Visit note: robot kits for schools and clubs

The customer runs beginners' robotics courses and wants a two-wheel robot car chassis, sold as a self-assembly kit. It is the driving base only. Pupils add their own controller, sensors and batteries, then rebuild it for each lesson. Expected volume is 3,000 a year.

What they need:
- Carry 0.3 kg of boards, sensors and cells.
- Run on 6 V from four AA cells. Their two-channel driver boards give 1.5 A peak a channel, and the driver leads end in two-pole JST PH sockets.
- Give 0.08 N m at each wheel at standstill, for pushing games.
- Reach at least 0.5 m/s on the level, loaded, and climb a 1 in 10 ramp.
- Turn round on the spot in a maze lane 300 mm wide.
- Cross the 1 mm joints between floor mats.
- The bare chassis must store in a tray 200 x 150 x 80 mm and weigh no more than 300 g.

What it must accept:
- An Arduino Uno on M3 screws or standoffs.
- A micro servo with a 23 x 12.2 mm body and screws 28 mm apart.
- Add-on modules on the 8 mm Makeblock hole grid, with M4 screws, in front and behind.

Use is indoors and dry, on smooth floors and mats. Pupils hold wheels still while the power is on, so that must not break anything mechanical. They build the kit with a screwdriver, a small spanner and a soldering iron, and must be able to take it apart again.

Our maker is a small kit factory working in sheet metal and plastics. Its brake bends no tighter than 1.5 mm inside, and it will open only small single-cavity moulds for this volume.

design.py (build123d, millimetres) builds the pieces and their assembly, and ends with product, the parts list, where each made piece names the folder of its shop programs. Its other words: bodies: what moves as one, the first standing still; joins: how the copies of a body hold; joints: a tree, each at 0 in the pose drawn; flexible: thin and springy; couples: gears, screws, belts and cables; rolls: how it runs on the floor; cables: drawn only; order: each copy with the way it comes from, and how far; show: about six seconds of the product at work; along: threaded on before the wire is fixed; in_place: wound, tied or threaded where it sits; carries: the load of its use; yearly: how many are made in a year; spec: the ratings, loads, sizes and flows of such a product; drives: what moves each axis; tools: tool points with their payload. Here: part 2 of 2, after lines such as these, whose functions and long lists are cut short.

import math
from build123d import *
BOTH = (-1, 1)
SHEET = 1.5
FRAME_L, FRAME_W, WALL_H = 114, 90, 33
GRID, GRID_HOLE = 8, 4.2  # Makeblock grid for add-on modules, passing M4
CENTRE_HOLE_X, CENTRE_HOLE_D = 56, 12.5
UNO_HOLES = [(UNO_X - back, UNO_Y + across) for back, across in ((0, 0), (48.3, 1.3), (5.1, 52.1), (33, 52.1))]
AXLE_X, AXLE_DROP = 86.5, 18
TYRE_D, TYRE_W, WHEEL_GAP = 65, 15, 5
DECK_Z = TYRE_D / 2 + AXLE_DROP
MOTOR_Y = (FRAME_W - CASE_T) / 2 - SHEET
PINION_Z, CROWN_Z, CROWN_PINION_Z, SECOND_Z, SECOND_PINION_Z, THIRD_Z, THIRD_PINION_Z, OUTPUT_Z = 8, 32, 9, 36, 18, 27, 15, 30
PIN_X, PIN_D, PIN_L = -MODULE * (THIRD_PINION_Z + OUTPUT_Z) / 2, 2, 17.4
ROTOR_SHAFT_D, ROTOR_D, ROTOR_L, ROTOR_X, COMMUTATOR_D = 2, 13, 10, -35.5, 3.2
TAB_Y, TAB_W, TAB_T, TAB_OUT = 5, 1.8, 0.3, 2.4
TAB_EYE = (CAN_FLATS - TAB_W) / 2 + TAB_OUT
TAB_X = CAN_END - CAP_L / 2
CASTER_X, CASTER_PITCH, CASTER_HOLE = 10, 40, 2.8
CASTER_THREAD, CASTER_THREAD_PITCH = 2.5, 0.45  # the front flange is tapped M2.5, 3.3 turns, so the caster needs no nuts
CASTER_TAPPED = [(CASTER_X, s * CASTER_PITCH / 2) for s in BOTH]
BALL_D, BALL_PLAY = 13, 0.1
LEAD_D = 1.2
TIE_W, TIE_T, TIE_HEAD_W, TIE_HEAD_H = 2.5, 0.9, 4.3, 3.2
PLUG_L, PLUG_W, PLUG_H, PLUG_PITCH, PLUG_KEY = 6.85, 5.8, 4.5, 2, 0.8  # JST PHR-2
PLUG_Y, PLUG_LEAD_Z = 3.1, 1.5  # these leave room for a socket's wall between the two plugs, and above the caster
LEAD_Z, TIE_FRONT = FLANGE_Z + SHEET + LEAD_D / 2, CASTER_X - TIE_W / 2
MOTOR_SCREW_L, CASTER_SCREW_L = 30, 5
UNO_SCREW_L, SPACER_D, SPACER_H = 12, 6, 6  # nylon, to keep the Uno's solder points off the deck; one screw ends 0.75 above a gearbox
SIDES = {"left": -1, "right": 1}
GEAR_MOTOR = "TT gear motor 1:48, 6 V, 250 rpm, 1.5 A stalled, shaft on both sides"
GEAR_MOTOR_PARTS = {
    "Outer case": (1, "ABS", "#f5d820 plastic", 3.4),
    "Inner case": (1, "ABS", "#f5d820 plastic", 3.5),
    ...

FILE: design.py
# From the wheel back to the rotor: body, its pieces, and a point on its axis along x
TRAIN = [("wheel", ["Output gear", "Hub", "Tyre"], 0), ("third gear", ["Third gear"], PIN_X), ("second gear", ["Second gear"], 0),
         ("crown gear", ["Crown gear"], PIN_X), ("rotor", ["Pinion", "Rotor", "Winding"], ROTOR_X)]
STAGES = [OUTPUT_Z / THIRD_PINION_Z, THIRD_Z / SECOND_PINION_Z, SECOND_Z / CROWN_PINION_Z, CROWN_Z / PINION_Z]
FORWARD = [0, -1, 0]  # a wheel that turns about this axis rolls the robot forward


def gear_motor_copies(n):
    return [f"{name}-{count * (n - 1) + k + 1}" for name, (count, *_) in GEAR_MOTOR_PARTS.items() for k in range(count)]


def lead(side, pole):
    """From a solder tab down to the front flange, in a half circle round the tie's leg, and back under the tie to the plug."""
    pin = PLUG_Y + side * pole * PLUG_PITCH / 2
    radius = GRID - pin
    way = [([AXLE_X + TAB_X, side * (MOTOR_Y - TAB_EYE), TYRE_D / 2 + pole * TAB_Y], [-2, -side, -1]),
           ([TIE_FRONT + TIE_W, side * (GRID + radius), LEAD_Z], [-1, 0, 0]),
           ([TIE_FRONT, side * (GRID + radius), LEAD_Z], [-1, 0, 0]),
           ([TIE_FRONT - radius, side * GRID, LEAD_Z], [0, -side, 0]),
           ([TIE_FRONT, side * pin, LEAD_Z], [1, 0, 0])]
    return {"d": LEAD_D, "finish": "red plastic" if pole < 0 else "black plastic", "through": [["frame", *point] for point in way]}


STALL_TORQUE = 0.08  # N m at each wheel
NUMBERED = [(n, name, side) for n, (name, side) in enumerate(SIDES.items(), 1)]
product = {
    "name": "Two-wheel aluminium robot chassis",
    "yearly": 3000,
    "pieces": {
        "Frame": {"folder": "frame", "material": "aluminium 5052-H32", "finish": "#0ab4e1 anodised aluminium",
                  "threads": [{"male": False, "d": CASTER_THREAD, "pitch": CASTER_THREAD_PITCH, "from": [x, y, -WALL_H], "to": [x, y, SHEET - WALL_H]}
                              for x, y in CASTER_TAPPED]},
        "Hub": {"folder": "hub", "material": "ABS", "finish": "white plastic"},
        "Tyre": {"folder": "tyre", "material": "rubber NR", "finish": "black rubber"},
        "Caster base": {"folder": "caster_base", "material": "acetal (POM)", "finish": "white plastic"},
        "Ball": {"bought": f"BALL {BALL_D}", "finish": "chrome"},
        "Caster screw": {"bought": f"ISO7045 M{CASTER_THREAD}x{CASTER_SCREW_L}"},
        "Motor screw": {"bought": f"ISO7045 M3x{MOTOR_SCREW_L}"},
        "Motor washer": {"bought": "DIN137 M3", "finish": "zinc steel"},
        "Motor nut": {"bought": "ISO4032 M3"},
        "Uno spacer": {"bought": f"nylon spacer for M3, {SPACER_D} x {SPACER_H}", "material": "PA6", "finish": "white plastic", "grams": 0.14},
        "Uno screw": {"bought": f"ISO7045 M3x{UNO_SCREW_L}", "material": "PA6", "finish": "white plastic", "grams": 0.15},
        "Uno nut": {"bought": "ISO4032 M3", "material": "PA6", "finish": "white plastic", "grams": 0.05},
        "Cable tie": {"bought": "cable tie 2.5 x 100, nylon, 80 N", "material": "PA6", "finish": "white plastic", "grams": 0.3, "flexible": True},
        "Plug": {"bought": "JST PH plug, 2 poles, 2 A, with 26 AWG leads", "material": "PA6", "finish": "white plastic", "grams": 0.6},
        **{name: {"bought": GEAR_MOTOR, "material": material, "finish": finish, "grams": grams}
           for name, (_, material, finish, grams) in GEAR_MOTOR_PARTS.items()},
    },
    "bodies": {
        "frame": ["Frame-1"],
        "ball": ["Ball-1"],
        **{f"{name} {body}": [f"{piece}-{n}" for piece in pieces] for n, name, _ in NUMBERED for body, pieces, _ in TRAIN},
    },
    "joins": [
        ["Ball-1", "Caster base-1", "snap"],
        *[join for n, _, _ in NUMBERED for join in (
            [f"Hub-{n}", f"Output gear-{n}", "press"],
            [f"Tyre-{n}", f"Hub-{n}", "press"])],  # stretched over the rim, and kept on by its band
        *[["Cable tie-1", held, "tie"] for held in ("Frame-1", "Plug-1", "Plug-2")],
    ],
    "joints": [
        *[{"name": f"{name} {body}", "type": "hinge", "on": "frame", "moves": f"{name} {body}",
           "at": [AXLE_X + x, side * MOTOR_Y, TYRE_D / 2], "axis": [-side, 0, 0] if body == "rotor" else FORWARD}
          for _, name, side in NUMBERED for body, _, x in TRAIN],
        {"name": "caster", "type": "ball", "on": "frame", "moves": "ball", "at": [CASTER_X, 0, BALL_D / 2], "axis": FORWARD},
    ],
    "couples": [{"follows": f"{name} {fast[0]}", "drive": f"{name} {slow[0]}", "ratio": -ratio, "between": [f"{fast[1][0]}-{n}", f"{slow[1][0]}-{n}"]}
                for n, name, _ in NUMBERED for slow, fast, ratio in zip(TRAIN, TRAIN[1:], STAGES)],
    "drives": [{"joint": f"{name} wheel", "by": [f"Motor can-{n}", f"Rotor-{n}"], "rated": 0.02, "peak": STALL_TORQUE, "speed": 1500, "brake": False}
               for n, name, _ in NUMBERED],
    "rolls": {"along": [-1, 0, 0], "wheels": [[f"{name} wheel", f"Tyre-{n}"] for n, name, _ in NUMBERED] + [["caster.turn", "Ball-1"]]},
    "tools": [{"on": "Frame-1", "at": [CENTRE_HOLE_X, 0, DECK_Z], "payload_kg": 0.3}],
    "carries": [{"on": ["Frame-1"], "newtons": 3}],
    # One rail: 6 V, 3 A peak, from the owner's four AA cells, switch and two-channel H-bridge; the kit has none of these.
    # Left motor: channel A, Plug-1, a red and a black 26 AWG lead; 0.15 A unloaded, 1.5 A stalled. Right motor: channel B, Plug-2, alike.
    # There is no brake, encoder or sensor; the owner's battery switch stops both drives.
    # The two keyed plugs are the chassis's connector: the H-bridge's leads come down through the servo window and end in PH sockets.
    # In both plugs red is the contact toward -y. It goes to each motor's lower tab, so like polarity on both plugs drives straight.
    # The flange's edge takes the push of plugging in and the tie takes the pull, so neither reaches the solder tabs.
    "cables": [lead(side, pole) for side in SIDES.values() for pole in BOTH],
    "order": [
        {"put": ["Frame-1"]},
        {"put": [f"Uno spacer-{k + 1}" for k in range(len(UNO_HOLES))], "from": [0, 0, 1], "travel": 20},
        {"put": [f"Uno screw-{k + 1}" for k in range(len(UNO_HOLES))], "from": [0, 0, 1], "travel": 20},
        {"put": [f"Uno nut-{k + 1}" for k in range(len(UNO_HOLES))], "path": [[0, 0, -8], [-16, 0, 0], [0, 0, -35]]},
        # A spanner from the open underside holds each motor nut, while a straight driver turns its screw from outside.
        *[step for n, name, side in NUMBERED for step in (
            {"group": f"{name} motor", "steps": [{"put": gear_motor_copies(n)}]},
            {"put": [f"@{name} motor"], "path": [[0, -side * 10, 0], [-8, 0, 0], [0, 0, -45]]},
            {"put": [f"Motor washer-{2 * n - 1}", f"Motor washer-{2 * n}"], "from": [0, side, 0], "travel": 12},
            {"put": [f"Motor screw-{2 * n - 1}", f"Motor screw-{2 * n}"], "from": [0, side, 0], "travel": 35},
            {"put": [f"Motor nut-{2 * n - 1}", f"Motor nut-{2 * n}"], "path": [[0, -side * 12, 0], [0, 0, -35]]},
            {"put": [f"Plug-{n}"], "path": [[10, 0, 0], [0, 0, -25]]})],
        {"put": ["Cable tie-1"], "in_place": "tied"},
        {"group": "caster", "steps": [{"put": ["Caster base-1"]}, {"put": ["Ball-1"], "from": [0, 0, -1], "travel": 20}]},
        {"put": ["@caster"], "from": [0, 0, -1], "travel": 20},
        {"put": ["Caster screw-1", "Caster screw-2"], "from": [0, 0, -1], "travel": 20},
        *[step for n, name, side in NUMBERED for step in (
            {"group": f"{name} wheel", "steps": [{"put": [f"Hub-{n}"]}, {"put": [f"Tyre-{n}"], "from": [0, side, 0], "travel": 20}]},
            {"put": [f"@{name} wheel"], "from": [0, side, 0], "travel": 20})],
    ],
    "show": [
        {"move": {"roll": 260}, "seconds": 2.2},
        {"move": {"roll": -100}, "seconds": 2.6},
        {"move": {"roll": 0}, "seconds": 1.2},
    ],
    "spec": {"size": [174, 130, 65], "grams": 250, "volts": 6,
             "loads": [{"joint": f"{name} wheel", "newton_metres": STALL_TORQUE} for name in SIDES]},
}
